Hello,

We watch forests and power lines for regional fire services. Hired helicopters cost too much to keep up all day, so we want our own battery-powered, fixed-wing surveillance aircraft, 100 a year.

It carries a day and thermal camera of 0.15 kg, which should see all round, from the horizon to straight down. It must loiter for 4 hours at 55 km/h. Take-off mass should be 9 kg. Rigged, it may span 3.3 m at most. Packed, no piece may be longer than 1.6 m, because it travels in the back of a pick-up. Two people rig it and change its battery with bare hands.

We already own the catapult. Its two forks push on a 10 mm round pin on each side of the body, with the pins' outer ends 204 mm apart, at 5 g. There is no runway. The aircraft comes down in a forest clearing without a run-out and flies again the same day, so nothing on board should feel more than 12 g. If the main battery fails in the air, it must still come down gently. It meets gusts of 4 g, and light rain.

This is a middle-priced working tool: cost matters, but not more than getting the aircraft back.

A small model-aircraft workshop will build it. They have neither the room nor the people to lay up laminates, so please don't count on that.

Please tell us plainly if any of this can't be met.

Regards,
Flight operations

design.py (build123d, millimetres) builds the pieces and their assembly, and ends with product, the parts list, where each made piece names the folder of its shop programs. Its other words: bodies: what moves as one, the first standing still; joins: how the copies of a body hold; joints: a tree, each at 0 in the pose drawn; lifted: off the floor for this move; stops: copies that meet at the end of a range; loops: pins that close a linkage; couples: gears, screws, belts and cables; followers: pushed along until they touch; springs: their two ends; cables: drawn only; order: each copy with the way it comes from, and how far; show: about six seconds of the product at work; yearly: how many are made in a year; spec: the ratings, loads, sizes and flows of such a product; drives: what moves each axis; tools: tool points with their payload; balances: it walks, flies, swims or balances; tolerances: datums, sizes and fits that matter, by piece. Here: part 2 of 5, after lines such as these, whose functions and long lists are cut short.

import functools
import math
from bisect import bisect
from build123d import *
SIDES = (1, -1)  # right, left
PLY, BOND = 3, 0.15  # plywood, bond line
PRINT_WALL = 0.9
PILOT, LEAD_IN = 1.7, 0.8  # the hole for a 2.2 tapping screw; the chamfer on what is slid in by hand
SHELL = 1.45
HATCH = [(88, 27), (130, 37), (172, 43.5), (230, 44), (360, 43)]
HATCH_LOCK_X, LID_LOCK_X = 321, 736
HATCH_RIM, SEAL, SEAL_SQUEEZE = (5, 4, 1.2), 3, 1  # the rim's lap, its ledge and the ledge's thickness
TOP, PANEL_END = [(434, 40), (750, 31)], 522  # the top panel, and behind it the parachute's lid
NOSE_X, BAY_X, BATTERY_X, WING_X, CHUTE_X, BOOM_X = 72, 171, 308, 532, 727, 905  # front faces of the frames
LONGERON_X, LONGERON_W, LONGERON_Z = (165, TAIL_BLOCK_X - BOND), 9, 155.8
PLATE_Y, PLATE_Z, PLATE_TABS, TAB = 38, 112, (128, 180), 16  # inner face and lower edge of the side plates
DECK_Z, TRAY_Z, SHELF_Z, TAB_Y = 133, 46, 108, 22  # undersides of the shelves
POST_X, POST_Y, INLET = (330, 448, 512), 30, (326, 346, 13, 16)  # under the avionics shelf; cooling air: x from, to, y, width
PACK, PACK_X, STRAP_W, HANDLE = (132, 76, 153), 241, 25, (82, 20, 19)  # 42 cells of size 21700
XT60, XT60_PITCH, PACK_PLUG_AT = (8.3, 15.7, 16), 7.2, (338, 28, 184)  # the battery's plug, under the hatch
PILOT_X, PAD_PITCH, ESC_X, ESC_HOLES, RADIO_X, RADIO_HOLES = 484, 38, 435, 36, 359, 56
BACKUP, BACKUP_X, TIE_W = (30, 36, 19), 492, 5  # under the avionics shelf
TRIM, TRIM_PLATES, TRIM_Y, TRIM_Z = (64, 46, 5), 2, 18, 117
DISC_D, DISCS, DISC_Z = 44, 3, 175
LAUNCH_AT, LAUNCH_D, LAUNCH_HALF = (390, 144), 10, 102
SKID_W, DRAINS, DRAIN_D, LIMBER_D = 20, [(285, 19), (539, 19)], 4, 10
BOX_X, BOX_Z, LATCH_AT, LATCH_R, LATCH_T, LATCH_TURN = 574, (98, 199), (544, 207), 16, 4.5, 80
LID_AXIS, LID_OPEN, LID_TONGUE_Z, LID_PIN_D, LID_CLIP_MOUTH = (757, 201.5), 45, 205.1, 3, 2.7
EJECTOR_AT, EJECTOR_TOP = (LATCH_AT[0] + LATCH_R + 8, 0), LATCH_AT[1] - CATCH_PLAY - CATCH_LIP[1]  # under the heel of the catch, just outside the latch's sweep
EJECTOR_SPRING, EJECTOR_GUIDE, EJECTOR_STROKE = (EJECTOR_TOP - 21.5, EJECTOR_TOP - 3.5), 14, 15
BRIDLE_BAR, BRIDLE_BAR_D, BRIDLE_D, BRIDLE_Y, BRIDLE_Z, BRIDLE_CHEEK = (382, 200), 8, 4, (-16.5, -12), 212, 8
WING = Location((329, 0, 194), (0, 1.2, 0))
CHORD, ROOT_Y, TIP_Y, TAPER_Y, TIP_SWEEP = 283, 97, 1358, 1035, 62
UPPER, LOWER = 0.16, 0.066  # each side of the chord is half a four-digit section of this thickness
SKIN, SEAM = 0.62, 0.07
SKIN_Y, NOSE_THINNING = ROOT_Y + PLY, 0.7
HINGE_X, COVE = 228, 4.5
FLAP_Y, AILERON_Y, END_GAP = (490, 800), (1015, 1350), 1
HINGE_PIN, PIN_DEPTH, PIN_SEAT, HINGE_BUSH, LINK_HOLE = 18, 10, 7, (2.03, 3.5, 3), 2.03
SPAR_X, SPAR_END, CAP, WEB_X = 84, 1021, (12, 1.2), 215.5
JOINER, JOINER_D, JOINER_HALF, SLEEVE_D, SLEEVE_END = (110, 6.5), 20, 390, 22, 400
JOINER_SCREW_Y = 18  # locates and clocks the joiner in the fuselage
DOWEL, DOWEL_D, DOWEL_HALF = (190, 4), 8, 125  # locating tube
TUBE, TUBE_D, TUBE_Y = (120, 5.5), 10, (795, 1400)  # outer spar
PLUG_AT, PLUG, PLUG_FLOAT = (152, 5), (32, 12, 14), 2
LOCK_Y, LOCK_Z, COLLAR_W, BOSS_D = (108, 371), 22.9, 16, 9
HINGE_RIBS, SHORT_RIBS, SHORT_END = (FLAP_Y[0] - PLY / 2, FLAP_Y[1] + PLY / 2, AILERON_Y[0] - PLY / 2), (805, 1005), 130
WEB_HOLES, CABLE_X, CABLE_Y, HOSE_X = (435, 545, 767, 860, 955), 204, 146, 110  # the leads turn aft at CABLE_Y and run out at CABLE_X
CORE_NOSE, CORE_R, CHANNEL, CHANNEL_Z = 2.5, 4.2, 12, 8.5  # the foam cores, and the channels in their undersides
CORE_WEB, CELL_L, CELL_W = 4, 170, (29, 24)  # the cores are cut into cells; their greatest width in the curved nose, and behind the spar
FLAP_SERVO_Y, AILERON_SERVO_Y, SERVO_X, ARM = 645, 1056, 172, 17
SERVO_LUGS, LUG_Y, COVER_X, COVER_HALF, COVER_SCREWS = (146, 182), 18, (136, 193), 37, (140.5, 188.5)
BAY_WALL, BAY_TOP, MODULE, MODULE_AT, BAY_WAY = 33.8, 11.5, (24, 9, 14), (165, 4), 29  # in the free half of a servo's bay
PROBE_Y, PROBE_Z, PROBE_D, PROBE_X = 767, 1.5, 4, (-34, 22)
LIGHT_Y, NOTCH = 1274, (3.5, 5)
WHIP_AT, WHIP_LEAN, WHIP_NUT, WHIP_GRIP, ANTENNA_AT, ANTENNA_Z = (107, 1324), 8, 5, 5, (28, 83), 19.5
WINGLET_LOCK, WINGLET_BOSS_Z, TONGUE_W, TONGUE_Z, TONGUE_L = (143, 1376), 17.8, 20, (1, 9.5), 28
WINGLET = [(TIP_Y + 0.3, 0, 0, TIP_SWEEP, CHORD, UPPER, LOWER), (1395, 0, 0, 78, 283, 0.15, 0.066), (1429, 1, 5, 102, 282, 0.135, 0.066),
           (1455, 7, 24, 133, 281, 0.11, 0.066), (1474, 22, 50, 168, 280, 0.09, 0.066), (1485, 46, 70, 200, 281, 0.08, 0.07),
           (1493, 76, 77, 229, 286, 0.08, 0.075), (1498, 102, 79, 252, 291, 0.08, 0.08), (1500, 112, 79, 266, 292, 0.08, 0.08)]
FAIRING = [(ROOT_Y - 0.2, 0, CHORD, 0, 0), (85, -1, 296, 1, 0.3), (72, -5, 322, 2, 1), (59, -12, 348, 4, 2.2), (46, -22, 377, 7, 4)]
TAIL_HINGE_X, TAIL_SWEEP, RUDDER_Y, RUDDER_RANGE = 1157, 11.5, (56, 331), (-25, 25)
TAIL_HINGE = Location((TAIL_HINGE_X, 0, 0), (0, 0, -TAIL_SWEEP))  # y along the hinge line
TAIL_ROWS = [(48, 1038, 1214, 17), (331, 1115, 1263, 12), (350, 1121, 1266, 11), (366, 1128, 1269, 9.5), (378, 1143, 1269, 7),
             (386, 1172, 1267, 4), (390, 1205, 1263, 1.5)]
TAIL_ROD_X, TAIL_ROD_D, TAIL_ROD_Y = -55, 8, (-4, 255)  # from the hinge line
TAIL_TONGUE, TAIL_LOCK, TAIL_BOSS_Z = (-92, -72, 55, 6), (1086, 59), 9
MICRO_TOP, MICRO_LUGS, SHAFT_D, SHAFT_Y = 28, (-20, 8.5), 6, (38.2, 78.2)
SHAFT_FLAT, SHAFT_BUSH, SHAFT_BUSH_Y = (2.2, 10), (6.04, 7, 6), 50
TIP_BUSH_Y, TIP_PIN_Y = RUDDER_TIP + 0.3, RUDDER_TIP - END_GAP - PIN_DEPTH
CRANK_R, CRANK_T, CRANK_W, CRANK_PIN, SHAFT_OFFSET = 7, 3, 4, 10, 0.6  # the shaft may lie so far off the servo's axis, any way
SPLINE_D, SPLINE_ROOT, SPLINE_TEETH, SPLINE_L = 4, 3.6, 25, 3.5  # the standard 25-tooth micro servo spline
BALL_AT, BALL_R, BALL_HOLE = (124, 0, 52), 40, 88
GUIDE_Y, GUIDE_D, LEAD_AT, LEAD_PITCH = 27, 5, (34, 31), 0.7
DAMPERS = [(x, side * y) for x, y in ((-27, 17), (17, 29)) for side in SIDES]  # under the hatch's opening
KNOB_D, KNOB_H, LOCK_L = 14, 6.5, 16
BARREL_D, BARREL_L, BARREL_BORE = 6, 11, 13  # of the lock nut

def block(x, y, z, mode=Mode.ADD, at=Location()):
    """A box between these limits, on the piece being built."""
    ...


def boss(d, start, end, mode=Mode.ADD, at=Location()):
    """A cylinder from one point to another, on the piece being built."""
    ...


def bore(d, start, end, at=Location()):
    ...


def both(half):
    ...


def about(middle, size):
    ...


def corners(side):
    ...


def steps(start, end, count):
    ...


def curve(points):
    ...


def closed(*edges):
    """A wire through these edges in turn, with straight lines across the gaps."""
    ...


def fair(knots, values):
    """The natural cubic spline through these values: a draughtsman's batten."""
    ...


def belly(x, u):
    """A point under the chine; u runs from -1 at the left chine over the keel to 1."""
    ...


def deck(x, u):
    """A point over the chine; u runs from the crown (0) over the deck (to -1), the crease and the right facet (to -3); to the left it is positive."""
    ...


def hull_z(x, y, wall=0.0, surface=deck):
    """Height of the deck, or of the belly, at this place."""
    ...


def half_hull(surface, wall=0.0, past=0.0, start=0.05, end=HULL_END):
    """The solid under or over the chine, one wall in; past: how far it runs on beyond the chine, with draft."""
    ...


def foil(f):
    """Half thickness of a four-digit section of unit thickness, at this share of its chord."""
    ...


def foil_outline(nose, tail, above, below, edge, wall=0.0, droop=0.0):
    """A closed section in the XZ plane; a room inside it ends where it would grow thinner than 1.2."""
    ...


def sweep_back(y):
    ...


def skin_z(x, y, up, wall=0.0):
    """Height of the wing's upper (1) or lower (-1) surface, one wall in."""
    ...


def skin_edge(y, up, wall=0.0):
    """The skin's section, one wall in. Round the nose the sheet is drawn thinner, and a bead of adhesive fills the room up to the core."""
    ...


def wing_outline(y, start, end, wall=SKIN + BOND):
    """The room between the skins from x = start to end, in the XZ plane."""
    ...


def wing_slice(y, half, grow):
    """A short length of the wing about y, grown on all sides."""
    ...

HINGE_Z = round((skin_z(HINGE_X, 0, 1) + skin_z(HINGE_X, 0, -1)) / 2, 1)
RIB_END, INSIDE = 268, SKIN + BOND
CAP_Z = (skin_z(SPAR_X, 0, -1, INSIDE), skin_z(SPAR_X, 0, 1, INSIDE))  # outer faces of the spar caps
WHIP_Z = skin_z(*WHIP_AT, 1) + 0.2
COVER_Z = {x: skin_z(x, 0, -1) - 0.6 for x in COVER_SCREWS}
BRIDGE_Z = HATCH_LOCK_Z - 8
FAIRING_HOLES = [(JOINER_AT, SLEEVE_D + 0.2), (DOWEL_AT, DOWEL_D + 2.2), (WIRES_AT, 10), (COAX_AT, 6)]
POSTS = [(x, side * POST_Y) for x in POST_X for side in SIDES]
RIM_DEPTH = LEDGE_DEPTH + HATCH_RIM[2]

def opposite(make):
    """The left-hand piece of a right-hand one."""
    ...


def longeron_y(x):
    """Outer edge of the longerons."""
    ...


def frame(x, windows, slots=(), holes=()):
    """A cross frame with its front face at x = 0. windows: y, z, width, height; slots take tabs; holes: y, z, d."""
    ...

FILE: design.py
def make_chute_frame():
    """Rain that comes in behind the parachute's lid runs through a limber hole on the keel, forward to the drain."""
    return frame(CHUTE_X, [(0, 124, 52, 56), (0, LID_TONGUE_Z + 2, 20, 20)] + [(side * 42, 136, 12, 26) for side in SIDES],
                 holes=[(0, hull_z(CHUTE_X + PLY, 0, SHELL, belly), LIMBER_D)])


def make_boom_frame():
    return frame(BOOM_X, [(0, 135, 64, 38), (0, 176, 40, 26)])


def make_longeron():
    edge = [(x, longeron_y(x)) for x in steps(*LONGERON_X, 30)]
    with BuildPart() as longeron:
        with BuildSketch():
            with BuildLine():
                outer, inner = Spline(edge), Spline([(x, y - LONGERON_W) for x, y in edge])
                Line(outer @ 0, inner @ 0)
                Line(outer @ 1, inner @ 1)
            make_face()
        extrude(amount=PLY / 2, both=True)
    return longeron.part


def make_side_plate():
    """Carries the two sleeves, the launch bar and the bridle's bar between the battery frame and the wing frame."""
    front, step = BATTERY_X + PLY, HATCH[-1][0] + HATCH_RIM[0] + 1
    with BuildPart() as plate:
        with BuildSketch(Plane.XZ):
            Polygon((front, PLATE_Z), (WING_X, PLATE_Z), *[(x, hull_z(x, PLATE_Y + PLY, SHELL + 0.8)) for x in steps(WING_X, step + 3, 2)],
                    *[(x, hull_z(x, PLATE_Y + PLY, RIM_DEPTH + 0.4)) for x in steps(step, front, 2)], align=None)
            with Locations([(x, z) for x in (front, WING_X) for z in PLATE_TABS]):
                Rectangle(2 * PLY, TAB)
            for at, d in FAIRING_HOLES[:2] + [(BRIDLE_BAR, BRIDLE_BAR_D + 0.2), (LAUNCH_AT, LAUNCH_D + 0.2)]:
                with Locations(at):
                    Circle(d / 2, mode=Mode.SUBTRACT)
            for x, z, width, height in ((344, 157, 42, 68), (473, 149, 90, 50)):
                with Locations((x, z)):
                    RectangleRounded(width, height, 12, mode=Mode.SUBTRACT)
        extrude(amount=PLY / 2, both=True)
    return plate.part


SHELF_SCREWS = [x + side * pitch / 2 for x, pitch in ((ESC_X, ESC_HOLES), (RADIO_X, RADIO_HOLES)) for side in SIDES]


def make_avionics_shelf():
    with BuildPart() as shelf:
        with BuildSketch():
            with Locations(((POST_X[0] + POST_X[-1]) / 2, 0)):
                RectangleRounded(POST_X[-1] - POST_X[0] + 12, 2 * POST_Y + 9, 4)
            with Locations(POSTS + [(x, 0) for x in SHELF_SCREWS]):
                Circle(1.7, mode=Mode.SUBTRACT)
            with Locations([(PILOT_X - 7, side * 27) for side in SIDES]):
                SlotOverall(28, 7, mode=Mode.SUBTRACT)
            with Locations([(BACKUP_X, side * (BACKUP[1] / 2 + 1.1)) for side in SIDES]):
                Rectangle(TIE_W + 1, 2.4, mode=Mode.SUBTRACT)
        extrude(amount=PLY)
    return shelf.part


def make_battery_tray():
    front = BAY_X + PLY
    with BuildPart() as tray:
        with BuildSketch():
            with Locations(((front + BATTERY_X) / 2, 0)):
                Rectangle(BATTERY_X - front, PACK[1])
                with GridLocations(0, 2 * TAB_Y, 1, 2):
                    Rectangle(BATTERY_X - front + 2 * PLY, TAB)
                with GridLocations(76, 0, 2, 1):
                    Circle(14, mode=Mode.SUBTRACT)
        extrude(amount=PLY)
    return tray.part


def make_turret_deck():
    front, back = NOSE_X + PLY - BALL_AT[0], BAY_X - BALL_AT[0]
    with BuildPart() as plate:
        with BuildSketch():
            Polygon((front, -40), (10, -55), (back, -55), (back, 55), (10, 55), (front, 40), align=None)
            with Locations(((front + back) / 2, 0)):
                with GridLocations(0, 2 * TAB_Y, 1, 2):
                    Rectangle(back - front + 2 * PLY, TAB)
            SlotOverall(2 * GUIDE_Y + 16, 16, rotation=90, mode=Mode.SUBTRACT)
            with Locations(LEAD_AT):
                Circle(6, mode=Mode.SUBTRACT)
            with Locations(DAMPERS):
                Circle(1.7, mode=Mode.SUBTRACT)
        extrude(amount=PLY)
    return plate.part


def tube(outside, inside, length):
    """A length of tube along y, about its middle."""
    with BuildPart() as stock:
        with BuildSketch(Plane.XZ):
            Circle(outside / 2)
            if inside:
                Circle(inside / 2, mode=Mode.SUBTRACT)
        extrude(amount=length / 2, both=True)
    return stock.part


def make_centre_sleeve():
    with BuildPart() as sleeve:
        add(tube(SLEEVE_D, JOINER_D + 0.2, 2 * FAIRING[0][0]))
        bore(3.1, (0, JOINER_SCREW_Y, 0), (0, JOINER_SCREW_Y, SLEEVE_D))
    return sleeve.part


def make_locating_sleeve():
    return tube(DOWEL_D + 2, DOWEL_D + 0.2, 2 * FAIRING[0][0])


def make_locating_tube():
    return tube(DOWEL_D, DOWEL_D - 2, 2 * DOWEL_HALF)


LOCK_HOLE = 4.8


def make_joiner():
    """One screw locates and clocks it in the centre sleeve; the wings' lock screws drop into its holes as pins."""
    with BuildPart() as joiner:
        add(tube(JOINER_D, JOINER_D - 4, 2 * JOINER_HALF))
        chamfer(joiner.edges().filter_by(GeomType.CIRCLE).group_by(SortBy.RADIUS)[-1], LEAD_IN)
        for y, d in [(side * y, LOCK_HOLE) for y in LOCK_Y for side in SIDES] + [(JOINER_SCREW_Y, 3)]:
            bore(d, (0, y, 0), (0, y, JOINER_D))  # the lower wall, which is in tension, stays whole
    return joiner.part


def make_trim_plate():
    with BuildPart() as plate:
        with BuildSketch(Plane.YZ):
            RectangleRounded(*TRIM[:2], 8)
            with GridLocations(2 * TRIM_Y, 0, 2, 1):
                Circle(2.6, mode=Mode.SUBTRACT)
        extrude(amount=TRIM[2])
    return plate.part


def make_trim_disc():
    with BuildPart() as disc:
        with BuildSketch(Plane.YZ):
            Circle(DISC_D / 2)
            Circle(2.75, mode=Mode.SUBTRACT)
        extrude(amount=TRIM[2])
    return disc.part


def make_hatch_bridge():
    """On the back of the battery frame: it holds the insert for the hatch's lock screw, and the battery's socket within a finger's reach."""
    x, (u, v, w) = BATTERY_X + PLY, PACK_PLUG_AT
    long, wide, foot = XT60[0] / 2 + 0.1, XT60[1] / 2 + 0.1, w - XT60[2]
    with BuildPart() as bridge:
        block((x, x + 2), both(12), (w, BRIDGE_Z - 8))
        block((x, x + 2), (0, v + wide + 1.5), (foot, w + 20))
        block((x, HATCH_LOCK_X), both(6), (BRIDGE_Z - 12, BRIDGE_Z))
        block((x, x + 7), both(1.5), (w, BRIDGE_Z - 12))  # a web spreads the screw's pull over the bond
        boss(12, (HATCH_LOCK_X, 0, BRIDGE_Z - 12), (HATCH_LOCK_X, 0, BRIDGE_Z))
        bore(5, (HATCH_LOCK_X, 0, BRIDGE_Z - 13), (HATCH_LOCK_X, 0, BRIDGE_Z))
        block((x, u + long + 1.5), (v - wide - 1.5, v + wide + 1.5), (foot, w - 3))
        for span in ((x + 2, u - long - 1.5), (u - long, u + long)):
            block(span, (v - wide, v + wide), (foot, w), Mode.SUBTRACT)
    return bridge.part


# ================================================================ parachute bay
LATCH_SERVO = Location((LATCH_AT[0], 0, LATCH_AT[1] - MICRO_TOP - 0.5)) * Plane(origin=(0, 0, 0), x_dir=(0, 1, 0), z_dir=(1, 0, 0)).location


def micro_seat(at):
    """The block that takes a micro servo, whose output lies along y."""
    block((MICRO_LUGS[0] - 3, MICRO_LUGS[1] + 3), (MICRO_TOP - 14, MICRO_TOP - 5), both(5.6), at=at)


def micro_pocket(at):
    block((-17.7, 6.2), (MICRO_TOP - 17.5, MICRO_TOP + 4), both(4.2), Mode.SUBTRACT, at)
    for x in MICRO_LUGS:
        bore(PILOT, (x, MICRO_TOP - 15, 0), (x, MICRO_TOP, 0), at)


def bay_face(inward):
    back = TOP[1][1] + 1.5
    with BuildSketch() as sketch:
        Polygon((BOX_X + inward, inward - 36.5), (CHUTE_X - inward, inward - back), (CHUTE_X - inward, back - inward), (BOX_X + inward, 36.5 - inward), align=None)
        fillet(sketch.vertices(), 9 - inward)
    return sketch.sketch


def make_parachute_box():
    front = WING_X + PLY
    with BuildPart() as bay:
        extrude(Pos(0, 0, BOX_Z[0]) * bay_face(0), amount=BOX_Z[1] - BOX_Z[0])
        for side in SIDES:
            block((front, BOX_X + 2), (side * 26.5, side * 28), (135, BOX_Z[1]))
            block((front, front + 1.5), (side * 18, side * 34), (135, 168))
        block((LATCH_AT[0] - 4, LATCH_AT[0] + 4), both(27), (BOX_Z[1] - 6, BOX_Z[1]))
        micro_seat(LATCH_SERVO)
        micro_pocket(LATCH_SERVO)
        guide = (EJECTOR_SPRING[0] - EJECTOR_GUIDE, EJECTOR_SPRING[0])
        block((EJECTOR_AT[0] - 2, EJECTOR_AT[0] + 2), both(27), guide)
        boss(9, (*EJECTOR_AT, guide[0]), (*EJECTOR_AT, guide[1]))
        bore(GUIDE_D + 0.4, (*EJECTOR_AT, guide[0]), (*EJECTOR_AT, guide[1]))
        extrude(Pos(0, 0, BOX_Z[0] + 1) * bay_face(1), amount=BOX_Z[1] - BOX_Z[0], mode=Mode.SUBTRACT)
        bore(5, (650, 0, BOX_Z[0] - 1), (650, 0, BOX_Z[0] + 2))  # drain
    return bay.part


def make_parachute():
    with BuildPart() as pack:
        extrude(bay_face(2.5), amount=BOX_Z[1] - BOX_Z[0] - 2)
        fillet(pack.faces().sort_by(Axis.Z)[-1].edges(), 5)
    return pack.part


def make_latch():
    """A servo arm, with its splined socket underneath."""
    with BuildPart() as latch:
        with BuildSketch():
            with Locations((LATCH_R / 2 - 1, 0)):
                SlotOverall(LATCH_R + 6, 8)
            Circle(1.15, mode=Mode.SUBTRACT)
        extrude(amount=LATCH_T)
        with BuildSketch():
            Polygon(*spline_points(0.04), align=None, rotation=90)
        extrude(amount=SPLINE_L - 0.5, mode=Mode.SUBTRACT)
    return latch.part


def make_lid_tongue():
    """Its clip lies under the hinge pin and holds the lid down. At the end of the swing its arm meets the deck's edge,
    and the air on the lid prises the clip off the pin with about 10 N. The pilot chute's line is tied to its eye."""
    x, top, (u, v) = LID_LOCK_X, LID_TONGUE_Z, LID_AXIS
    seat_r = LID_PIN_D / 2 + 0.15
    with BuildPart() as tongue:
        with BuildSketch(Plane.XZ):
            with Locations(LID_AXIS):
                Circle(seat_r + PRINT_WALL)
                Circle(seat_r, mode=Mode.SUBTRACT)
                Rectangle(LID_CLIP_MOUTH, 5, align=(Align.CENTER, Align.MIN), mode=Mode.SUBTRACT)
        extrude(amount=2, both=True)
        block((x, u + 1), both(6), (v - 4.2, v - 1.9))
        block((x - 5, x + 6), both(6), (v - 4.2, top))
        for side in SIDES:
            block((x - 5, x + 6), (side * 4.15, side * 6), (top, top + 1))
        block((x - 11, x - 4), both(1.5), (top - 5.4, top))
        bore(2.4, (x - 8, -2, top - 2.7), (x - 8, 2, top - 2.7))
        bore(5, (x, 0, v - 5), (x, 0, top))
    return tongue.part


def make_lid_bracket():
    """Bonded under the deck, behind the opening."""
    x, z = LID_AXIS
    with BuildPart() as bracket:
        block((x - 5, x + 16), both(10), (z - 4, 215))
        block((x - 6, x + 6), both(6.3), (z - 5, 216), Mode.SUBTRACT)
        block((x + 5, x + 17), both(11), (z - 5, z + 1), Mode.SUBTRACT)
        bore(LID_PIN_D + 0.2, (x, -11, z), (x, 11, z))
        add(half_hull(deck, SHELL + BOND, 3, x - 12, x + 24), mode=Mode.INTERSECT)
    return bracket.part


def grooved_rod(length, grooves):
    """Along z; each groove, from this height up, takes a clip DIN 6799 4."""
    with BuildPart() as rod:
        Cylinder(GUIDE_D / 2, length, align=(Align.CENTER, Align.CENTER, Align.MIN))
        chamfer(rod.edges().filter_by(GeomType.CIRCLE), 0.4)
        with BuildSketch(*[Plane.XY.offset(z) for z in grooves]):
            Circle(GUIDE_D)
            Circle(2, mode=Mode.SUBTRACT)
        extrude(amount=CLIP_T + 0.1, mode=Mode.SUBTRACT)
    return rod.part


CLIP_T = 0.7
EJECTOR_CLIPS = (EJECTOR_SPRING[0] - EJECTOR_GUIDE - EJECTOR_STROKE - CLIP_T, EJECTOR_SPRING[1])  # the stop, and the spring's seat
EJECTOR_FOOT = EJECTOR_CLIPS[0] - 2.8


def make_ejector():
    return grooved_rod(EJECTOR_TOP - EJECTOR_FOOT, [z - EJECTOR_FOOT for z in EJECTOR_CLIPS])


def make_ejector_spring():
    with BuildPart() as spring:
        with BuildSketch():
            Circle(3.5)
            Circle(3, mode=Mode.SUBTRACT)
        extrude(amount=EJECTOR_SPRING[1] - EJECTOR_SPRING[0])
    return spring.part


def make_bridle_bar():
    return tube(BRIDLE_BAR_D, 0, 2 * (PLATE_Y + PLY))


# ================================================================ wing
def along_span(section, start=SKIN_Y, end=TIP_Y):
    """A solid of the wing's plan, from a section that is given for each y."""
    outer = Solid.make_loft([section(y) for y in steps(TAPER_Y, end, 8)])
    return outer.fuse(Solid.extrude(Face(section(TAPER_Y)), (0, start - TAPER_Y, 0)))


@functools.cache
def wing_skin(up):
    with BuildPart() as skin:
        add(along_span(lambda y: closed(skin_edge(y, up), skin_edge(y, up, SKIN).reversed())))
        with BuildSketch():
            for start, end in (FLAP_Y, AILERON_Y):
                with Locations((HINGE_X - COVE, (start + end) / 2)):
                    RectangleRounded(80, end - start, 1.5, align=(Align.MIN, Align.CENTER))
            with Locations([(sweep_back(y) + NOTCH[0], y) for y in (PROBE_Y, LIGHT_Y)]):
                SlotOverall(20, NOTCH[1], align=(Align.MAX, Align.CENTER))
            if up > 0:
                with Locations([(JOINER[0], y) for y in LOCK_Y]):
                    Circle(BOSS_D / 2 + 0.2)
            else:
                with Locations([(sum(COVER_X) / 2, y) for y in (FLAP_SERVO_Y, AILERON_SERVO_Y)]):
                    RectangleRounded(COVER_X[1] - COVER_X[0], 2 * COVER_HALF, 5)
        extrude(amount=30, both=True, mode=Mode.SUBTRACT)
    return skin.part


def make_right_upper_skin():
    with BuildPart() as skin:
        add(wing_skin(1))
        bore(6.5, (*WHIP_AT, 0), (*WHIP_AT, 30))
    return skin.part


def make_left_upper_skin():
    return opposite(lambda: wing_skin(1))


def make_right_lower_skin():
    return wing_skin(-1)


def make_left_lower_skin():
    return opposite(make_right_lower_skin)


def web_z(y):
    """Lower and upper edge of the rear web."""
    return tuple(skin_z(WEB_X + PLY / 2, y, up, INSIDE) for up in (-1, 1))


def root_openings():
    with BuildSketch(Plane.XZ) as sketch:
        for at, d in ((JOINER, SLEEVE_D), (DOWEL, DOWEL_D)):
            with Locations(at):
                Circle(d / 2 + 0.1)
        with Locations(PLUG_AT):
            Rectangle(PLUG[0] + 0.2, PLUG[1] + 0.2)
    return sketch.sketch


def make_root_cap():
    """The full section, against which the skins end."""
    with BuildPart() as cap:
        extrude(Face(foil_outline(0, CHORD, UPPER * CHORD, LOWER * CHORD, SKIN, -SEAM)), amount=PLY / 2, both=True)
        extrude(root_openings(), amount=PLY, both=True, mode=Mode.SUBTRACT)
    return cap.part


def rib(start, end, holes=()):
    """A part rib about its middle plane; holes: x, z, d"""
    with BuildPart() as plate:
        extrude(Face(wing_outline(0, start, end)), amount=PLY / 2, both=True)
        for x, z, d in holes:
            bore(d, (x, -PLY, z), (x, PLY, z))
    return plate.part


def clear_caps():
    """Takes the room of both spar caps out of the piece being built."""
    for z in CAP_Z:
        block((SPAR_X - CAP[0], SPAR_X + CAP[0] / 2 + 0.2), both(20), (z - CAP[1] - BOND, z + CAP[1] + BOND), Mode.SUBTRACT)


WEB_BACK, COLLAR_END = SPAR_X + PLY / 2 + BOND, JOINER[0] + 18


def make_inner_rib():
    """Doubles the root cap round the plug and the locating tube."""
    with BuildPart() as plate:
        add(rib(COLLAR_END + BOND, RIB_END))
        extrude(root_openings(), amount=PLY, both=True, mode=Mode.SUBTRACT)
    return plate.part


def make_hinge_rib():
    return rib(WEB_X + PLY / 2 + BOND, RIB_END, [(HINGE_X, HINGE_Z, HINGE_BUSH[1] + 0.1)])


def make_short_rib():
    """Ties the outer spar to the main spar."""
    with BuildPart() as plate:
        add(rib(WEB_BACK, SHORT_END, [(*TUBE, TUBE_D + 0.2)]))
        clear_caps()
    return plate.part


def make_main_web():
    low, high = CAP_Z[0] + CAP[1], CAP_Z[1] - CAP[1]
    with BuildPart() as web:
        with BuildSketch(Plane.YZ):
            with Locations((SKIN_Y, low)):
                Rectangle(SPAR_END - SKIN_Y, high - low, align=Align.MIN)
            with Locations([(y, sum(CAP_Z) / 2 - 1) for y in WEB_HOLES]):
                SlotOverall(30, 13, mode=Mode.SUBTRACT)
        extrude(amount=PLY / 2, both=True)
    return web.part


def cove_web(ys):
    """Closes the wing ahead of a flap or an aileron"""
    with BuildPart() as web:
        with BuildSketch(Plane.YZ):
            Polygon(*[(y, web_z(y)[0]) for y in ys], *[(y, web_z(y)[1]) for y in ys[::-1]], align=None)
        extrude(amount=PLY / 2, both=True)
    return web.part


def make_rear_web():
    return cove_web([FLAP_Y[0] - PLY, FLAP_Y[1] + PLY])


def make_aileron_web():
    return cove_web([AILERON_Y[0] - PLY] + steps(TAPER_Y + 60, AILERON_Y[1], 3))


def cells(widest, *fields):
    """Each field (x, y) divided into cells with a web between them."""
    def divide(start, end, most):
        marks = steps(start, end + CORE_WEB, math.ceil((end - start + CORE_WEB) / (most + CORE_WEB)))
        return [(a, b - CORE_WEB) for a, b in zip(marks, marks[1:])]
    return [(across, along) for x, y in fields for along in divide(*y, CELL_L) for across in divide(*x, widest)]


# Each core: its front and rear edge, its root, what is routed into its underside (x, y, roof), and the cells that lighten it.
THROUGH, CORE_TIP, CAP_X, HOSE_Y = 30, AILERON_Y[1] - BOND, about(SPAR_X, CAP[0] + 0.4), FLAP_SERVO_Y - BAY_WAY
NOSE_CORE = (0, CAP_X[0], SKIN_Y + BOND, [
    pocket for y in (PROBE_Y, LIGHT_Y) for pocket in (((-10, SPAR_X), about(y, 9), 4), ((-10, round(sweep_back(y)) + 8), about(y, 9), THROUGH))],
    cells(CELL_W[0], ((12, 74), (106, 758)), ((12, 74), (776, 1070)), ((21, 41), (1074, 1160)), ((45, 74), (1074, 1245))))
MAIN_CORE = (CAP_X[1], RIB_END, SKIN_Y + PLY + BOND, [
    *[((CAP_X[0], COLLAR_END + 1.5), about(y, COLLAR_W + 3), THROUGH) for y in LOCK_Y],
    *[((CAP_X[0], SHORT_END + 1), about(y, 9), THROUGH) for y in SHORT_RIBS],
    *[((WEB_X - PLY / 2 - BOND, CHORD), (start - 8, end + 8), THROUGH) for start, end in (FLAP_Y, AILERON_Y)],
    (about(WHIP_AT[0], 18), (WHIP_AT[1] - 9, TIP_Y), THROUGH),
    (about(JOINER[0], SLEEVE_D + 2 * BOND), (ROOT_Y - 5, SLEEVE_END + 5), JOINER[1] + SLEEVE_D / 2 + BOND),
    (about(TUBE[0], TUBE_D + 2 * BOND), (TUBE_Y[0] - 5, TIP_Y), TUBE[1] + TUBE_D / 2 + BOND),
    (about(DOWEL[0], DOWEL_D + 2), (ROOT_Y - 5, DOWEL_HALF + 5), CHANNEL_Z),
    (about(PLUG_AT[0], PLUG[0] + 3), (ROOT_Y - 5, ROOT_Y + PLUG[2] + 2), PLUG_AT[1] + PLUG[1] / 2 + 0.5),
    *[pocket for y in (FLAP_SERVO_Y, AILERON_SERVO_Y) for pocket in (
        ((COVER_X[0] + 1, COVER_X[1] - 1), about(y, 2 * BAY_WALL + 5.4), BAY_TOP + BOND), ((COVER_X[0] - 5.5, CABLE_X), about(y, 2 * COVER_HALF + 11), -4.3),
        *[((SERVO_X, CABLE_X + CHANNEL / 2), about(y + side * 27, CHANNEL), CHANNEL_Z) for side in SIDES])],
    *[(x, y, CHANNEL_Z) for x, y in (
        (about(PLUG_AT[0], CHANNEL), (ROOT_Y, CABLE_Y + CHANNEL / 2)), ((PLUG_AT[0] - CHANNEL / 2, CABLE_X + CHANNEL / 2), about(CABLE_Y, CHANNEL)),
        (about(CABLE_X, CHANNEL), (CABLE_Y - CHANNEL / 2, WHIP_AT[1] + CHANNEL / 2)), ((HOSE_X - CHANNEL / 2, SERVO_X), about(HOSE_Y, CHANNEL)),
        (about(HOSE_X, CHANNEL), (HOSE_Y - CHANNEL / 2, PROBE_Y + CHANNEL / 2)), ((CAP_X[0], HOSE_X + CHANNEL / 2), about(PROBE_Y, CHANNEL)))],
    *[((start, CABLE_X + CHANNEL / 2), about(y, CHANNEL), 3) for start, y in ((CAP_X[0], LIGHT_Y), (WHIP_AT[0], WHIP_AT[1]))]],
    cells(CELL_W[1], ((125, 194), (156, 357)), ((125, 194), (385, 405)), ((94, 194), (409, 598)), ((120, 194), (692, 786)), ((135, 194), (790, 1009)),
          ((129, 194), (1103, 1264)), ((129, 194), (1284, 1314)), ((94, 111), (814, 996)), ((94, 111), (1014, 1264)), ((214, 262), (109, 478)), ((214, 262), (812, 1003))))


def wing_core(front, back, root, pockets, openings):
    """Bonded to both skins, it keeps them from buckling in the sun and in gusts, and backs their seam at the leading edge"""
    with BuildPart() as core:
        add(along_span(lambda y: Pos(0, y, 0) * wing_outline(y, max(front, sweep_back(y) + CORE_NOSE), back), root, CORE_TIP))
        for x, y, roof in pockets:
            with BuildSketch(Plane.XY.offset(roof)):
                with Locations((sum(x) / 2, sum(y) / 2)):
                    RectangleRounded(x[1] - x[0], y[1] - y[0], CORE_R)
            extrude(amount=-50, mode=Mode.SUBTRACT)
        with BuildSketch():
            for x, y in openings:
                with Locations((sum(x) / 2, sum(y) / 2)):
                    RectangleRounded(x[1] - x[0], y[1] - y[0], CORE_R)
        extrude(amount=THROUGH, both=True, mode=Mode.SUBTRACT)
    return core.part


@functools.cache
def make_right_nose_core():
    return wing_core(*NOSE_CORE)


@functools.cache
def make_right_main_core():
    return wing_core(*MAIN_CORE)


def make_left_nose_core():
    return opposite(make_right_nose_core)


def make_left_main_core():
    return opposite(make_right_main_core)


def make_spar_cap():
    with BuildPart() as strip:
        Box(CAP[0], SPAR_END - SKIN_Y, CAP[1])
    return strip.part


def make_outer_spar():
    return tube(TUBE_D, TUBE_D - 2, TUBE_Y[1] - TUBE_Y[0])


SLEEVE_MIDDLE = (ROOT_Y + SLEEVE_END) / 2


def make_wing_sleeve():
    with BuildPart() as sleeve:
        add(tube(SLEEVE_D, JOINER_D + 0.2, SLEEVE_END - ROOT_Y))
        for y in LOCK_Y:
            bore(4.5, (0, y - SLEEVE_MIDDLE, 0), (0, y - SLEEVE_MIDDLE, SLEEVE_D))
    return sleeve.part


def make_lock_collar():
    """A solid block between both spar caps, the web and the skins: it carries the sleeve's load into the spar, and holds the lock screw's insert"""
    x, z = JOINER
    with BuildPart() as collar:
        extrude(Face(wing_outline(0, WEB_BACK, COLLAR_END)), amount=COLLAR_W / 2, both=True)
        clear_caps()
        boss(BOSS_D, (x, 0, z), (x, 0, LOCK_Z))
        bore(SLEEVE_D + 0.2, (x, -COLLAR_W, z), (x, COLLAR_W, z))
        bore(5, (x, 0, z), (x, 0, LOCK_Z))
    return collar.part


def tip_rib():
    """Closes the panel, and carries the aileron's outer pin and the tongue for the winglet"""
    start, (x, y) = AILERON_Y[1], WINGLET_LOCK
    with BuildPart() as tip:
        add(Solid.make_loft([Pos(0, at, 0) * wing_outline(at, sweep_back(at) + 4, RIB_END) for at in (start, TIP_Y)]))
        block((x - TONGUE_W / 2, x + TONGUE_W / 2), (TIP_Y - 1, TIP_Y + TONGUE_L), TONGUE_Z)
        chamfer(tip.faces().sort_by(Axis.Y)[-1].edges(), LEAD_IN)
        bore(5, (x, y, 0), (x, y, 12))
        bore(TUBE_D + 0.2, (TUBE[0], start - 1, TUBE[1]), (TUBE[0], TIP_Y + 1, TUBE[1]))
        for d, depth in ((HINGE_BUSH[1] + 0.1, HINGE_BUSH[2]), (2.5, 10)):
            bore(d, (HINGE_X, start - 1, HINGE_Z), (HINGE_X, start + depth, HINGE_Z))
        block((162, 206), (start + 1.5, TIP_Y + 1), (-2, 9), Mode.SUBTRACT)
    return tip.part


def make_right_tip_rib():
    """With an arm under the skin for the whip antenna's socket"""
    x, y = WHIP_AT
    with BuildPart() as arm:
        block((x - 7, x + 7), (y - 7, AILERON_Y[1] + 1), (WHIP_Z - WHIP_GRIP, 30))
        add(Solid.make_loft([Pos(0, at, 0) * wing_outline(at, x - 15, x + 15, INSIDE + 0.05) for at in (y - 9, AILERON_Y[1] + 3)]), mode=Mode.INTERSECT)
        bore(6.5, (x, y, 0), (x, y, 30))
    with BuildPart() as tip:
        add([tip_rib(), arm.part])
    return tip.part


def make_left_tip_rib():
    return opposite(tip_rib)

def surface_outline(y, wall=0.0):
    """Section of a flap or aileron: round about its hinge, then the wing's own lines."""
    end = max(x for x in steps(HINGE_X, CHORD, 55) if not wall or skin_z(x, y, 1, wall) - skin_z(x, y, -1, wall) > 1.2)
    top, bottom = (curve([(x, y, skin_z(x, y, up, wall)) for x in steps(HINGE_X, end, 4)[::up]]) for up in SIDES)
    a, b = bottom @ 1, top @ 0
    return closed(top, bottom, Edge.make_three_point_arc(a, (a + b) / 2 - Vector((b - a).length / 2, 0, 0), b))


def control_surface(span, horn_y):
    start, end = span[0] + END_GAP, span[1] - END_GAP
    ends = ((start, 1), (end, -1))
    walls = sorted([horn_y] + [y for y in steps(start, end, 4)[1:-1] if abs(y - horn_y) > 20])
    with BuildPart() as room:
        add(Solid.make_loft([surface_outline(y, PRINT_WALL) for y in (start + 1.2, end - 1.2)]))
        for y in walls:
            block((HINGE_X - 10, CHORD), (y - 0.5, y + 0.5), both(20), Mode.SUBTRACT)
        block((HINGE_X + 0.5, HINGE_X + 20), (horn_y - 2.5, horn_y + 2.5), both(20), Mode.SUBTRACT)
        for y, way in ends:
            block((HINGE_X - 10, HINGE_X + 4), (y, y + way * PIN_SEAT), both(20), Mode.SUBTRACT)
            block((HINGE_X - 2.2, HINGE_X + 2.2), (y, y + way * (PIN_SEAT + HINGE_PIN + 2)), (-20, HINGE_Z + 2.4), Mode.SUBTRACT)
    with BuildPart() as surface:
        add(Solid.make_loft([surface_outline(y) for y in (start, end)]))
        add(room.part, mode=Mode.SUBTRACT)
        bore(4.2, (HINGE_X + 24, start - 1, 1.7), (HINGE_X + 24, end + 1, 1.7))  # lets the powder out
        for y, way in ends:  # each pin is laid in a slot from below and pushed out into its bush; warmed, it is drawn the same way
            bore(2.2, (HINGE_X, y - way, HINGE_Z), (HINGE_X, y + way * PIN_DEPTH, HINGE_Z))
            block((HINGE_X - 1.2, HINGE_X + 1.2), (y + way * PIN_SEAT, y + way * (PIN_SEAT + HINGE_PIN + 0.8)), (-20, HINGE_Z + 1.3), Mode.SUBTRACT)
        block((HINGE_X + 1.9, HINGE_X + 17.1), (horn_y - 0.9, horn_y + 0.9), (-20, HINGE_Z + 2), Mode.SUBTRACT)
    return surface.part


@functools.cache
def make_right_flap():
    return control_surface(FLAP_Y, FLAP_SERVO_Y)


@functools.cache
def make_right_aileron():
    return control_surface(AILERON_Y, AILERON_SERVO_Y)


def make_left_flap():
    return opposite(make_right_flap)


def make_left_aileron():
    return opposite(make_right_aileron)


def make_horn():
    """From the hinge line; its foot is bonded in the surface's slot"""
    with BuildPart() as horn:
        with BuildSketch(Plane.XZ):
            Polygon((2, 2), (2, -11), (-2, 2 - ARM), (2.4, -ARM - 1.8), (17, -7), (17, 2), align=None)
            with Locations((0, -ARM)):
                Circle(3)
                Circle(LINK_HOLE / 2, mode=Mode.SUBTRACT)
            with Locations((9.5, -2)):
                Circle(1.5, mode=Mode.SUBTRACT)
        extrude(amount=0.75, both=True)
    return horn.part


def make_servo_frame():
    """Bonded to the lower skin and the core; it takes the servo on one side of its middle, and a sensor or receiver on the other"""
    front, back = COVER_X[0] - 4, COVER_X[1] + 3
    with BuildPart() as bay:
        block((front, back), both(COVER_HALF + 4), (-20, -4.5))
        block((front + 7.5, back - 6.5), both(BAY_WALL + 1.2), (-20, BAY_TOP))
        block((front + 8.7, back - 7.7), both(BAY_WALL), (-20, 30), Mode.SUBTRACT)
        for x in SERVO_LUGS:
            for side in SIDES:
                block((x - 2.8 - 4 * (x < SERVO_X), x + 2.8 + 4 * (x > SERVO_X)), (side * (LUG_Y - 3.5), side * (LUG_Y + 3.5)), (HINGE_Z + 1, BAY_TOP))
                bore(PILOT, (x, side * LUG_Y, 0), (x, side * LUG_Y, BAY_TOP))
        for x in COVER_SCREWS:
            boss(6.5, (x, 0, -20), (x, 0, 3))
            bore(PILOT, (x, 0, -20), (x, 0, 4))
        for side in SIDES:
            bore(7, (back - 12, side * 27, 3), (back, side * 27, 3))
            bore(8, (front, side * BAY_WAY, MODULE_AT[1]), (front + 12, side * BAY_WAY, MODULE_AT[1]))
        extrude(Face(wing_outline(0, front - 2, back + 2, INSIDE + 0.03)), amount=50, both=True, mode=Mode.INTERSECT)
    return bay.part


def make_servo_cover():
    """Flush in the wing's underside"""
    with BuildPart() as cover:
        extrude(Face(wing_outline(0, COVER_X[0] - 3, COVER_X[1] + 3, -0.1)), amount=50, both=True)
        for x, z in COVER_Z.items():
            boss(6, (x, 0, z), (x, 0, 0))
        extrude(Face(wing_outline(0, COVER_X[0] - 5, COVER_X[1] + 5, INSIDE)), amount=52, both=True, mode=Mode.SUBTRACT)
        with BuildSketch():
            with Locations((sum(COVER_X) / 2, 0)):
                RectangleRounded(COVER_X[1] - COVER_X[0] - 0.6, 2 * COVER_HALF - 0.6, 4.8)
            with Locations((SERVO_X, 0)):
                SlotOverall(21, 4, mode=Mode.SUBTRACT)
            with Locations([(x, 0) for x in COVER_SCREWS]):
                Circle(1.2, mode=Mode.SUBTRACT)
        extrude(amount=-20, mode=Mode.INTERSECT)
    return cover.part


def make_wing_servo():
    """Flat wing servo, 30 x 10 x 26, with its output along y."""
    with BuildPart() as case:
        block((-23, 7), (5, 31), both(5))
        fillet(case.edges().filter_by(Axis.Y), 1.5)
        block((SERVO_LUGS[0] - SERVO_X - 2.7, SERVO_LUGS[1] - SERVO_X + 2.7), (LUG_Y - 3, LUG_Y + 3), both(1))
        for x in SERVO_LUGS:
            bore(2.4, (x - SERVO_X, LUG_Y, -2), (x - SERVO_X, LUG_Y, 2))
        bore(5.1, (0, 4, 0), (0, 12, 0))
    return case.part


def make_wing_servo_arm():
    with BuildPart() as arm:
        with BuildSketch(Plane.XZ):
            Polygon((-4, 0), (-2.6, -ARM), (2.6, -ARM), (4, 0), align=None)
            with Locations((0, -ARM)):
                Circle(2.6)
                Circle(LINK_HOLE / 2, mode=Mode.SUBTRACT)
        extrude(amount=0.75, both=True)
        boss(8.4, (0, -1.5, 0), (0, 4.8, 0))
        boss(5, (0, 0, 0), (0, 11.9, 0))
    return arm.part


def make_clevis():
    """M2 clevis: the pin's hole at the origin, the thread toward +x."""
    with BuildPart() as clevis:
        with BuildSketch(Plane.XZ):
            with Locations((5.5, 0)):
                SlotOverall(15.4, 4.4)
        extrude(amount=2.5, both=True)
        boss(4, (11, 0, 0), (20, 0, 0))
        block((-3, 10.5), both(0.85), both(3), Mode.SUBTRACT)
        bore(1.98, (0, -3, 0), (0, 3, 0))
        bore(2, (12, 0, 0), (20, 0, 0))
    return clevis.part


def make_right_winglet():
    """Sintered and hollow"""
    run = [0]
    for a, b in zip(WINGLET, WINGLET[1:]):
        run.append(run[-1] + math.dist(a[:2], b[:2]))
    battens = [fair(run, column) for column in zip(*WINGLET)]

    def section(s, wall):
        y, z, cant, nose, tail, above, below = (batten(s) for batten in battens)
        return Location((0, y, z), (cant if s else 0, 0, 0)) * foil_outline(nose, tail, above * (tail - nose), below * (tail - nose), SKIN, wall)
    x, y = WINGLET_LOCK
    with BuildPart() as room:
        add(Solid.make_loft([section(s, PRINT_WALL + 0.2) for s in steps(1.5, run[-3], 16)]))
        block((TUBE[0] - 7, x + TONGUE_W / 2 + 2), (TIP_Y - 1, TIP_Y + TONGUE_L + 2), (-1.5, 30), Mode.SUBTRACT)
        block((TUBE[0] - 7, TUBE[0] + 7), (TIP_Y - 1, TUBE_Y[1] + 2), (-20, 30), Mode.SUBTRACT)
    with BuildPart() as winglet:
        add(Solid.make_loft([section(s, -SEAM) for s in steps(0, run[-1], 22)]))
        add(room.part, mode=Mode.SUBTRACT)
        boss(KNOB_D - 3, (x, y, 12), (x, y, WINGLET_BOSS_Z))
        block((x - TONGUE_W / 2 - 0.2, x + TONGUE_W / 2 + 0.2), (TIP_Y - 1, TIP_Y + TONGUE_L + 0.5), (TONGUE_Z[0] - 0.3, TONGUE_Z[1]), Mode.SUBTRACT)
        bore(4.5, (x, y, 5), (x, y, 30))
        bore(TUBE_D + 0.2, (TUBE[0], TIP_Y - 1, TUBE[1]), (TUBE[0], TUBE_Y[1] + 0.5, TUBE[1]))
        for at in (92, 180, 205):
            bore(8, (at, TIP_Y - 1, 3.5), (at, TIP_Y + 4, 3.5))  # lets the powder out
    return winglet.part


def make_left_winglet():
    return opposite(make_right_winglet)


@functools.cache
def make_right_fairing():
    """Blends the wing's root into the facet, and carries the sleeves' ends, the wing's socket and an antenna."""
    battens = [fair([-row[0] for row in FAIRING], column) for column in zip(*FAIRING)]

    def section(at, wall):
        y, nose, tail, droop, growth = (batten(-at) for batten in battens)
        return Pos(0, y, 0) * foil_outline(nose, tail, UPPER * CHORD + growth, LOWER * CHORD + 5 * growth, SKIN, wall, droop)
    face, deep = FAIRING[0][0], FAIRING[-1][0]
    with BuildPart() as room:
        add(Solid.make_loft([section(y, 1.5) for y in steps(face - 2.5, deep + 1, 6)]))
        for (x, z), d in ((JOINER, SLEEVE_D), (DOWEL, DOWEL_D + 2)):
            block((x - d / 2 - 2, x + d / 2 + 2), (0, face), both(40), Mode.SUBTRACT)
        block(about(PLUG_AT[0], PLUG[0] + 2 * PLUG_FLOAT + 3), (ROOT_Y - PLUG[2] - 1.5, face), both(40), Mode.SUBTRACT)
        boss(14, (*ANTENNA_AT, 12), (*ANTENNA_AT, 40), Mode.SUBTRACT)
    with BuildPart() as fairing:
        add(Solid.make_loft([section(y, -SEAM) for y in steps(face, deep, 6)]))
        add(room.part, mode=Mode.SUBTRACT)
        add(WING.inverse() * half_hull(deck, -0.1, 10, 290, 740), mode=Mode.SUBTRACT)
        boss(13, (*ANTENNA_AT, 13), (*ANTENNA_AT, ANTENNA_Z))
        bore(6.5, (*ANTENNA_AT, 8), (*ANTENNA_AT, 30))
        for (x, z), d in ((JOINER, SLEEVE_D), (DOWEL, DOWEL_D + 2)):
            bore(d + 0.2, (x, 0, z), (x, face + 1, z))
        for grow, floor in ((2 * PLUG_FLOAT, ROOT_Y - PLUG[2]), (-3, ROOT_Y - PLUG[2] - 3)):
            block(about(PLUG_AT[0], PLUG[0] + grow), (floor, face + 1), about(PLUG_AT[1], PLUG[1] + grow), Mode.SUBTRACT)
    return fairing.part


def make_left_fairing():
    return opposite(make_right_fairing)


def saddle(y, half, length):
    """A strap round the leading edge, for a probe or a lamp."""
    with BuildPart() as strap:
        with BuildSketch():
            with Locations((sweep_back(y) + length, y)):
                SlotOverall(60, 2 * half, align=(Align.MAX, Align.CENTER))
        extrude(amount=30, both=True)
        add(wing_slice(y, half + 4, 2), mode=Mode.INTERSECT)
    return strap.part


def make_probe_holder():
    with BuildPart() as holder:
        add(saddle(0, 6, 18))
        with Locations(Location((2, 0, PROBE_Z), (0, -90, 0))):
            Cone(5.8, 3.2, 12, align=(Align.CENTER, Align.CENTER, Align.MIN))
        add(wing_slice(0, 12, 0.08), mode=Mode.SUBTRACT)
        bore(PROBE_D + 0.2, (-20, 0, PROBE_Z), (10, 0, PROBE_Z))
    return holder.part


def make_probe():
    """Pitot-static tube along +z from its tip; a twin hose leaves its tail."""
    with BuildPart() as probe:
        Cylinder(PROBE_D / 2, PROBE_X[1] - PROBE_X[0], align=(Align.CENTER, Align.CENTER, Align.MIN))
        chamfer(probe.edges().sort_by(Axis.Z)[0], 1)
        bore(1.2, (0, 0, -1), (0, 0, 60))
        for x, y in corners(2):
            bore(0.6, (x, y, 14), (2 * x, 2 * y, 14))  # static ports
    return probe.part


LAMP_X = round(sweep_back(LIGHT_Y)) - 7


def make_right_lamp_holder():
    with BuildPart() as holder:
        add(saddle(LIGHT_Y, 7.5, 20))
        boss(12, (LAMP_X, LIGHT_Y, PROBE_Z), (LAMP_X + 16, LIGHT_Y, PROBE_Z))
        add(wing_slice(LIGHT_Y, 13, 0.08), mode=Mode.SUBTRACT)
        bore(8.2, (LAMP_X - 1, LIGHT_Y, PROBE_Z), (LAMP_X + 4, LIGHT_Y, PROBE_Z))
        bore(4, (LAMP_X, LIGHT_Y, PROBE_Z), (LAMP_X + 16, LIGHT_Y, PROBE_Z))
    return holder.part


def make_left_lamp_holder():
    return opposite(make_right_lamp_holder)


def make_lamp():
    with BuildPart() as lamp:
        Cylinder(4, 8)
        fillet(lamp.edges().sort_by(Axis.Z)[-1], 3.5)
    return lamp.part


def make_wing_plug():
    """Keyed 12-way blind-mate plug; its tapered nose points to -y."""
    with BuildPart() as plug:
        block(both(PLUG[0] / 2), (0, PLUG[2]), both(PLUG[1] / 2))
        block(both(13), (-6, 0), both(3.5))
        chamfer(plug.faces().sort_by(Axis.Y)[0].edges(), 1.5)
    return plug.part


def make_wing_socket():
    with BuildPart() as socket:
        block(both(PLUG[0] / 2), (-PLUG[2], -0.2), both(PLUG[1] / 2))
        block(both(13.1), (-6.3, 0), both(3.6), Mode.SUBTRACT)
    return socket.part


def make_socket_mount():
    """Foam tape round the wing's socket: the socket floats in it, finds the plug, and takes none of the wing's load"""
    with BuildPart() as mount:
        block(both(PLUG[0] / 2 + PLUG_FLOAT), (-PLUG[2], -2), both(PLUG[1] / 2 + PLUG_FLOAT))
        block(both(PLUG[0] / 2), (-PLUG[2], 0), both(PLUG[1] / 2), Mode.SUBTRACT)
    return mount.part


SMA = 6.35  # the thread of an SMA socket, 1/4-36


def make_antenna_socket():
    with BuildPart() as socket:
        boss(SMA, (0, 0, -9), (0, 0, 8))
        boss(13, (0, 0, 0), (0, 0, 2))
    return socket.part


def make_stub_antenna():
    with BuildPart() as antenna:
        Cylinder(5.7, 63, align=(Align.CENTER, Align.CENTER, Align.MIN))
        fillet(antenna.edges().sort_by(Axis.Z)[-1], 1.5)
        bore(SMA, (0, 0, 0), (0, 0, 7))
    return antenna.part


def make_whip_antenna():
    with BuildPart() as antenna:
        with BuildSketch(Plane.XZ):
            Polygon((0, 0), (3, 0), (2.4, 22), (1.3, 28), (1, 96), (0, 96), align=None)
        whip = revolve(axis=Axis.Z, mode=Mode.PRIVATE)
        add(Location((0, 0, 5.5), (-WHIP_LEAN, 0, 0)) * whip)
        boss(8.5, (0, 0, 0), (0, 0, 7))
        bore(SMA, (0, 0, 0), (0, 0, 4.5))
    return antenna.part


def make_whip_socket():
    """From the seat of its nut."""
    with BuildPart() as socket:
        boss(SMA, (0, 0, -WHIP_GRIP - 4), (0, 0, WHIP_NUT + 4))
        boss(9, (0, 0, -WHIP_GRIP - 2), (0, 0, -WHIP_GRIP))
    return socket.part


def make_backup_receiver():
    """From the face that is taped to the wall of the servo's bay."""
    with BuildPart() as receiver:
        block(both(MODULE[0] / 2), (0, MODULE[1]), both(MODULE[2] / 2))
    return receiver.part


def make_airspeed_sensor():
    """Likewise, with its nipples for total and static pressure toward -x."""
    with BuildPart() as sensor:
        block(both(MODULE[0] / 2), (0, MODULE[1]), both(MODULE[2] / 2))
        for side in SIDES:
            boss(1.6, (-MODULE[0] / 2 - 5, BAY_WALL - BAY_WAY, side), (-MODULE[0] / 2, BAY_WALL - BAY_WAY, side))
    return sensor.part


KNOB = [(KNOB_D / 2 - 0.3, 0), (KNOB_D / 2, 0.3), (KNOB_D / 2, KNOB_H - 2.5), (KNOB_D / 2 - 3, KNOB_H), (0, KNOB_H)]


def make_lock_screw():
    """A knurled thumb screw with a nylon patch on its thread."""
    with BuildPart() as screw:
        with BuildSketch(Plane.XZ):
            Polygon((0, -LOCK_L), (1.5, -LOCK_L), (2, 0.5 - LOCK_L), (2, -2), (1.5, -2), (1.5, 0), *KNOB, align=None)
        revolve(axis=Axis.Z)
    return screw.part


def make_lock_nut():
    """Its barrel is the pin through the tail panel and the stub's tongue."""
    r, floor = BARREL_D / 2, BARREL_BORE - BARREL_L
    with BuildPart() as nut:
        with BuildSketch(Plane.XZ):
            Polygon((0, floor), (2, floor), (2, -BARREL_L), (r - 0.4, -BARREL_L), (r, 0.4 - BARREL_L), (r, 0), *KNOB, align=None)
        revolve(axis=Axis.Z)
    return nut.part


# ================================================================ tail
TAIL_EDGE = 0.6


def tail_section(y, nose, tail, thickness, wall=0.0):
    return Pos(0, y, 0) * foil_outline(nose, tail, thickness, thickness, TAIL_EDGE, wall)


def tail_row(y):
    """A row of the panel's straight part."""
    a, b = TAIL_ROWS[:2]
    return [p + (q - p) * (y - a[0]) / (b[0] - a[0]) for p, q in zip(a, b)]


def tail_body(wall=0.0):
    """The whole panel with its ruddervator, or the room inside it."""
    tip = TAIL_ROWS[1:5] if wall else TAIL_ROWS[1:]
    straight = Solid.make_loft([tail_section(*row, wall) for row in (tail_row(TAIL_ROWS[0][0] + 2 * wall), tip[0])])
    return straight.fuse(Solid.make_loft([tail_section(*row, wall) for row in tip]))


def hinge_cone(grow):
    """The ruddervator's round nose, grown by this much."""
    ends = []
    for y in (RUDDER_Y[0] - 5, RUDDER_Y[1] + 5):
        _, nose, tail, thickness = tail_row(y)
        f = (TAIL_HINGE_X + y * math.tan(math.radians(TAIL_SWEEP)) - nose) / (tail - nose)
        ends.append((y / math.cos(math.radians(TAIL_SWEEP)), thickness * foil(f) + TAIL_EDGE * f - 0.1 + grow))
    (a, wide), (b, narrow) = ends
    return TAIL_HINGE * Solid.make_loft([Wire.make_circle(r, Plane(origin=(0, y, 0), x_dir=(1, 0, 0), z_dir=(0, 1, 0)))
                                          for y, r in zip(steps(a, b, 12), steps(wide, narrow, 12))])


def rudder_zone(ahead, grow, ends, nose=True):
    """All that lies behind the hinge line over the ruddervator's span."""
    with BuildPart() as zone:
        block((-ahead, 120), (0, 400), both(20), at=TAIL_HINGE)
        if nose:
            add(hinge_cone(grow))
        block((1000, 1400), (RUDDER_Y[0] + ends, RUDDER_Y[1] - ends), both(20), Mode.INTERSECT)
    return zone.part


def make_tail_panel():
    """One piece for both sides. Sintered and hollow"""
    x, y = TAIL_LOCK
    front, back, reach, thick = TAIL_TONGUE
    with BuildPart() as room:
        add(tail_body(PRINT_WALL))
        add(rudder_zone(7, 0, -10, nose=False), mode=Mode.SUBTRACT)
        block((front - 1.5, TAIL_ROD_X + 5.5), (0, reach + 2), both(20), Mode.SUBTRACT, TAIL_HINGE)
        for at in (120, 185, TAIL_ROD_Y[1] - 6):
            block((-140, 0), (at, at + 1.2), both(20), Mode.SUBTRACT, TAIL_HINGE)
    with BuildPart() as panel:
        add(tail_body())
        add(room.part, mode=Mode.SUBTRACT)
        add(rudder_zone(3.6, 0.7, 0), mode=Mode.SUBTRACT)
        boss(KNOB_D - 3, (x, y, -TAIL_BOSS_Z), (x, y, TAIL_BOSS_Z))
        block((front - 0.2, back + 0.2), (0, reach + 0.5), both(thick / 2 + 0.15), Mode.SUBTRACT, TAIL_HINGE)
        bore(BARREL_D + 0.3, (x, y, -20), (x, y, 20))
        bore(TAIL_ROD_D + 0.2, (TAIL_ROD_X, 0, 0), (TAIL_ROD_X, TAIL_ROD_Y[1] + 1, 0), TAIL_HINGE)
        for d, end in ((SHAFT_BUSH[1] + 0.15, SHAFT_BUSH_Y + SHAFT_BUSH[2]), (SHAFT_D + 0.5, 70)):
            bore(d, (0, 0, 0), (0, end, 0), TAIL_HINGE)
        for d, end in ((HINGE_BUSH[1] + 0.1, TIP_BUSH_Y + HINGE_BUSH[2]), (2.5, TIP_PIN_Y + HINGE_PIN + 1.5)):
            bore(d, (0, TIP_PIN_Y, 0), (0, end, 0), TAIL_HINGE)
        bore(6, (-30, 0, 0), (-30, 300, 0), TAIL_HINGE)  # lets the powder out
    return panel.part


def make_ruddervator():
    """It turns on the tail shaft at its root, and on a short pin at its tip."""
    slot_end = TIP_PIN_Y + PIN_DEPTH - PIN_SEAT
    with BuildPart() as room:
        add(tail_body(PRINT_WALL))
        add(rudder_zone(-2.2, 0, 2.2, nose=False), mode=Mode.INTERSECT)
        block((0, 5), (0, SHAFT_Y[1] + 2), both(20), Mode.SUBTRACT, TAIL_HINGE)
    with BuildPart() as rudder:
        add(tail_body())
        add(rudder_zone(0, 0, END_GAP), mode=Mode.INTERSECT)
        add(room.part, mode=Mode.SUBTRACT)
        bore(SHAFT_D + 0.2, (0, 0, 0), (0, SHAFT_Y[1] + 0.3, 0), TAIL_HINGE)
        block((SHAFT_FLAT[0] + 0.1, 4), (SHAFT_Y[1] - SHAFT_FLAT[1] + 0.5, SHAFT_Y[1] + 1.3), both(2.4), at=TAIL_HINGE)  # keys the shaft's flat
        # the pin is laid in a slot and pushed out dry into its bush; only then is the slot filled with adhesive
        bore(2.2, (0, TIP_PIN_Y, 0), (0, 400, 0), TAIL_HINGE)
        block(both(1.2), (slot_end - HINGE_PIN - 0.8, slot_end), (-20, 1.3), Mode.SUBTRACT, TAIL_HINGE)
        for start, end in ((0, 66), (330, 400)):
            bore(4, (8.5, start, 0), (8.5, end, 0), TAIL_HINGE)  # lets the powder out
    return rudder.part


def swing_room(hub, r, width, end):
    """What an arm needs on the hinge line up to this y, through the ruddervator's range and at any offset of its shaft."""
    clear = SHAFT_OFFSET + 0.2
    with BuildPart() as room:
        with BuildSketch(Plane.XZ):
            Circle(hub / 2 + clear)
            SlotArc(Edge.make_circle(r, start_angle=180 + RUDDER_RANGE[0], end_angle=180 + RUDDER_RANGE[1]), width + 2 * clear)
            for turn in RUDDER_RANGE:
                Rectangle(r, width + 2 * clear - 0.02, turn, (Align.MAX, Align.CENTER))
        extrude(amount=-end)
    return TAIL_HINGE * room.part
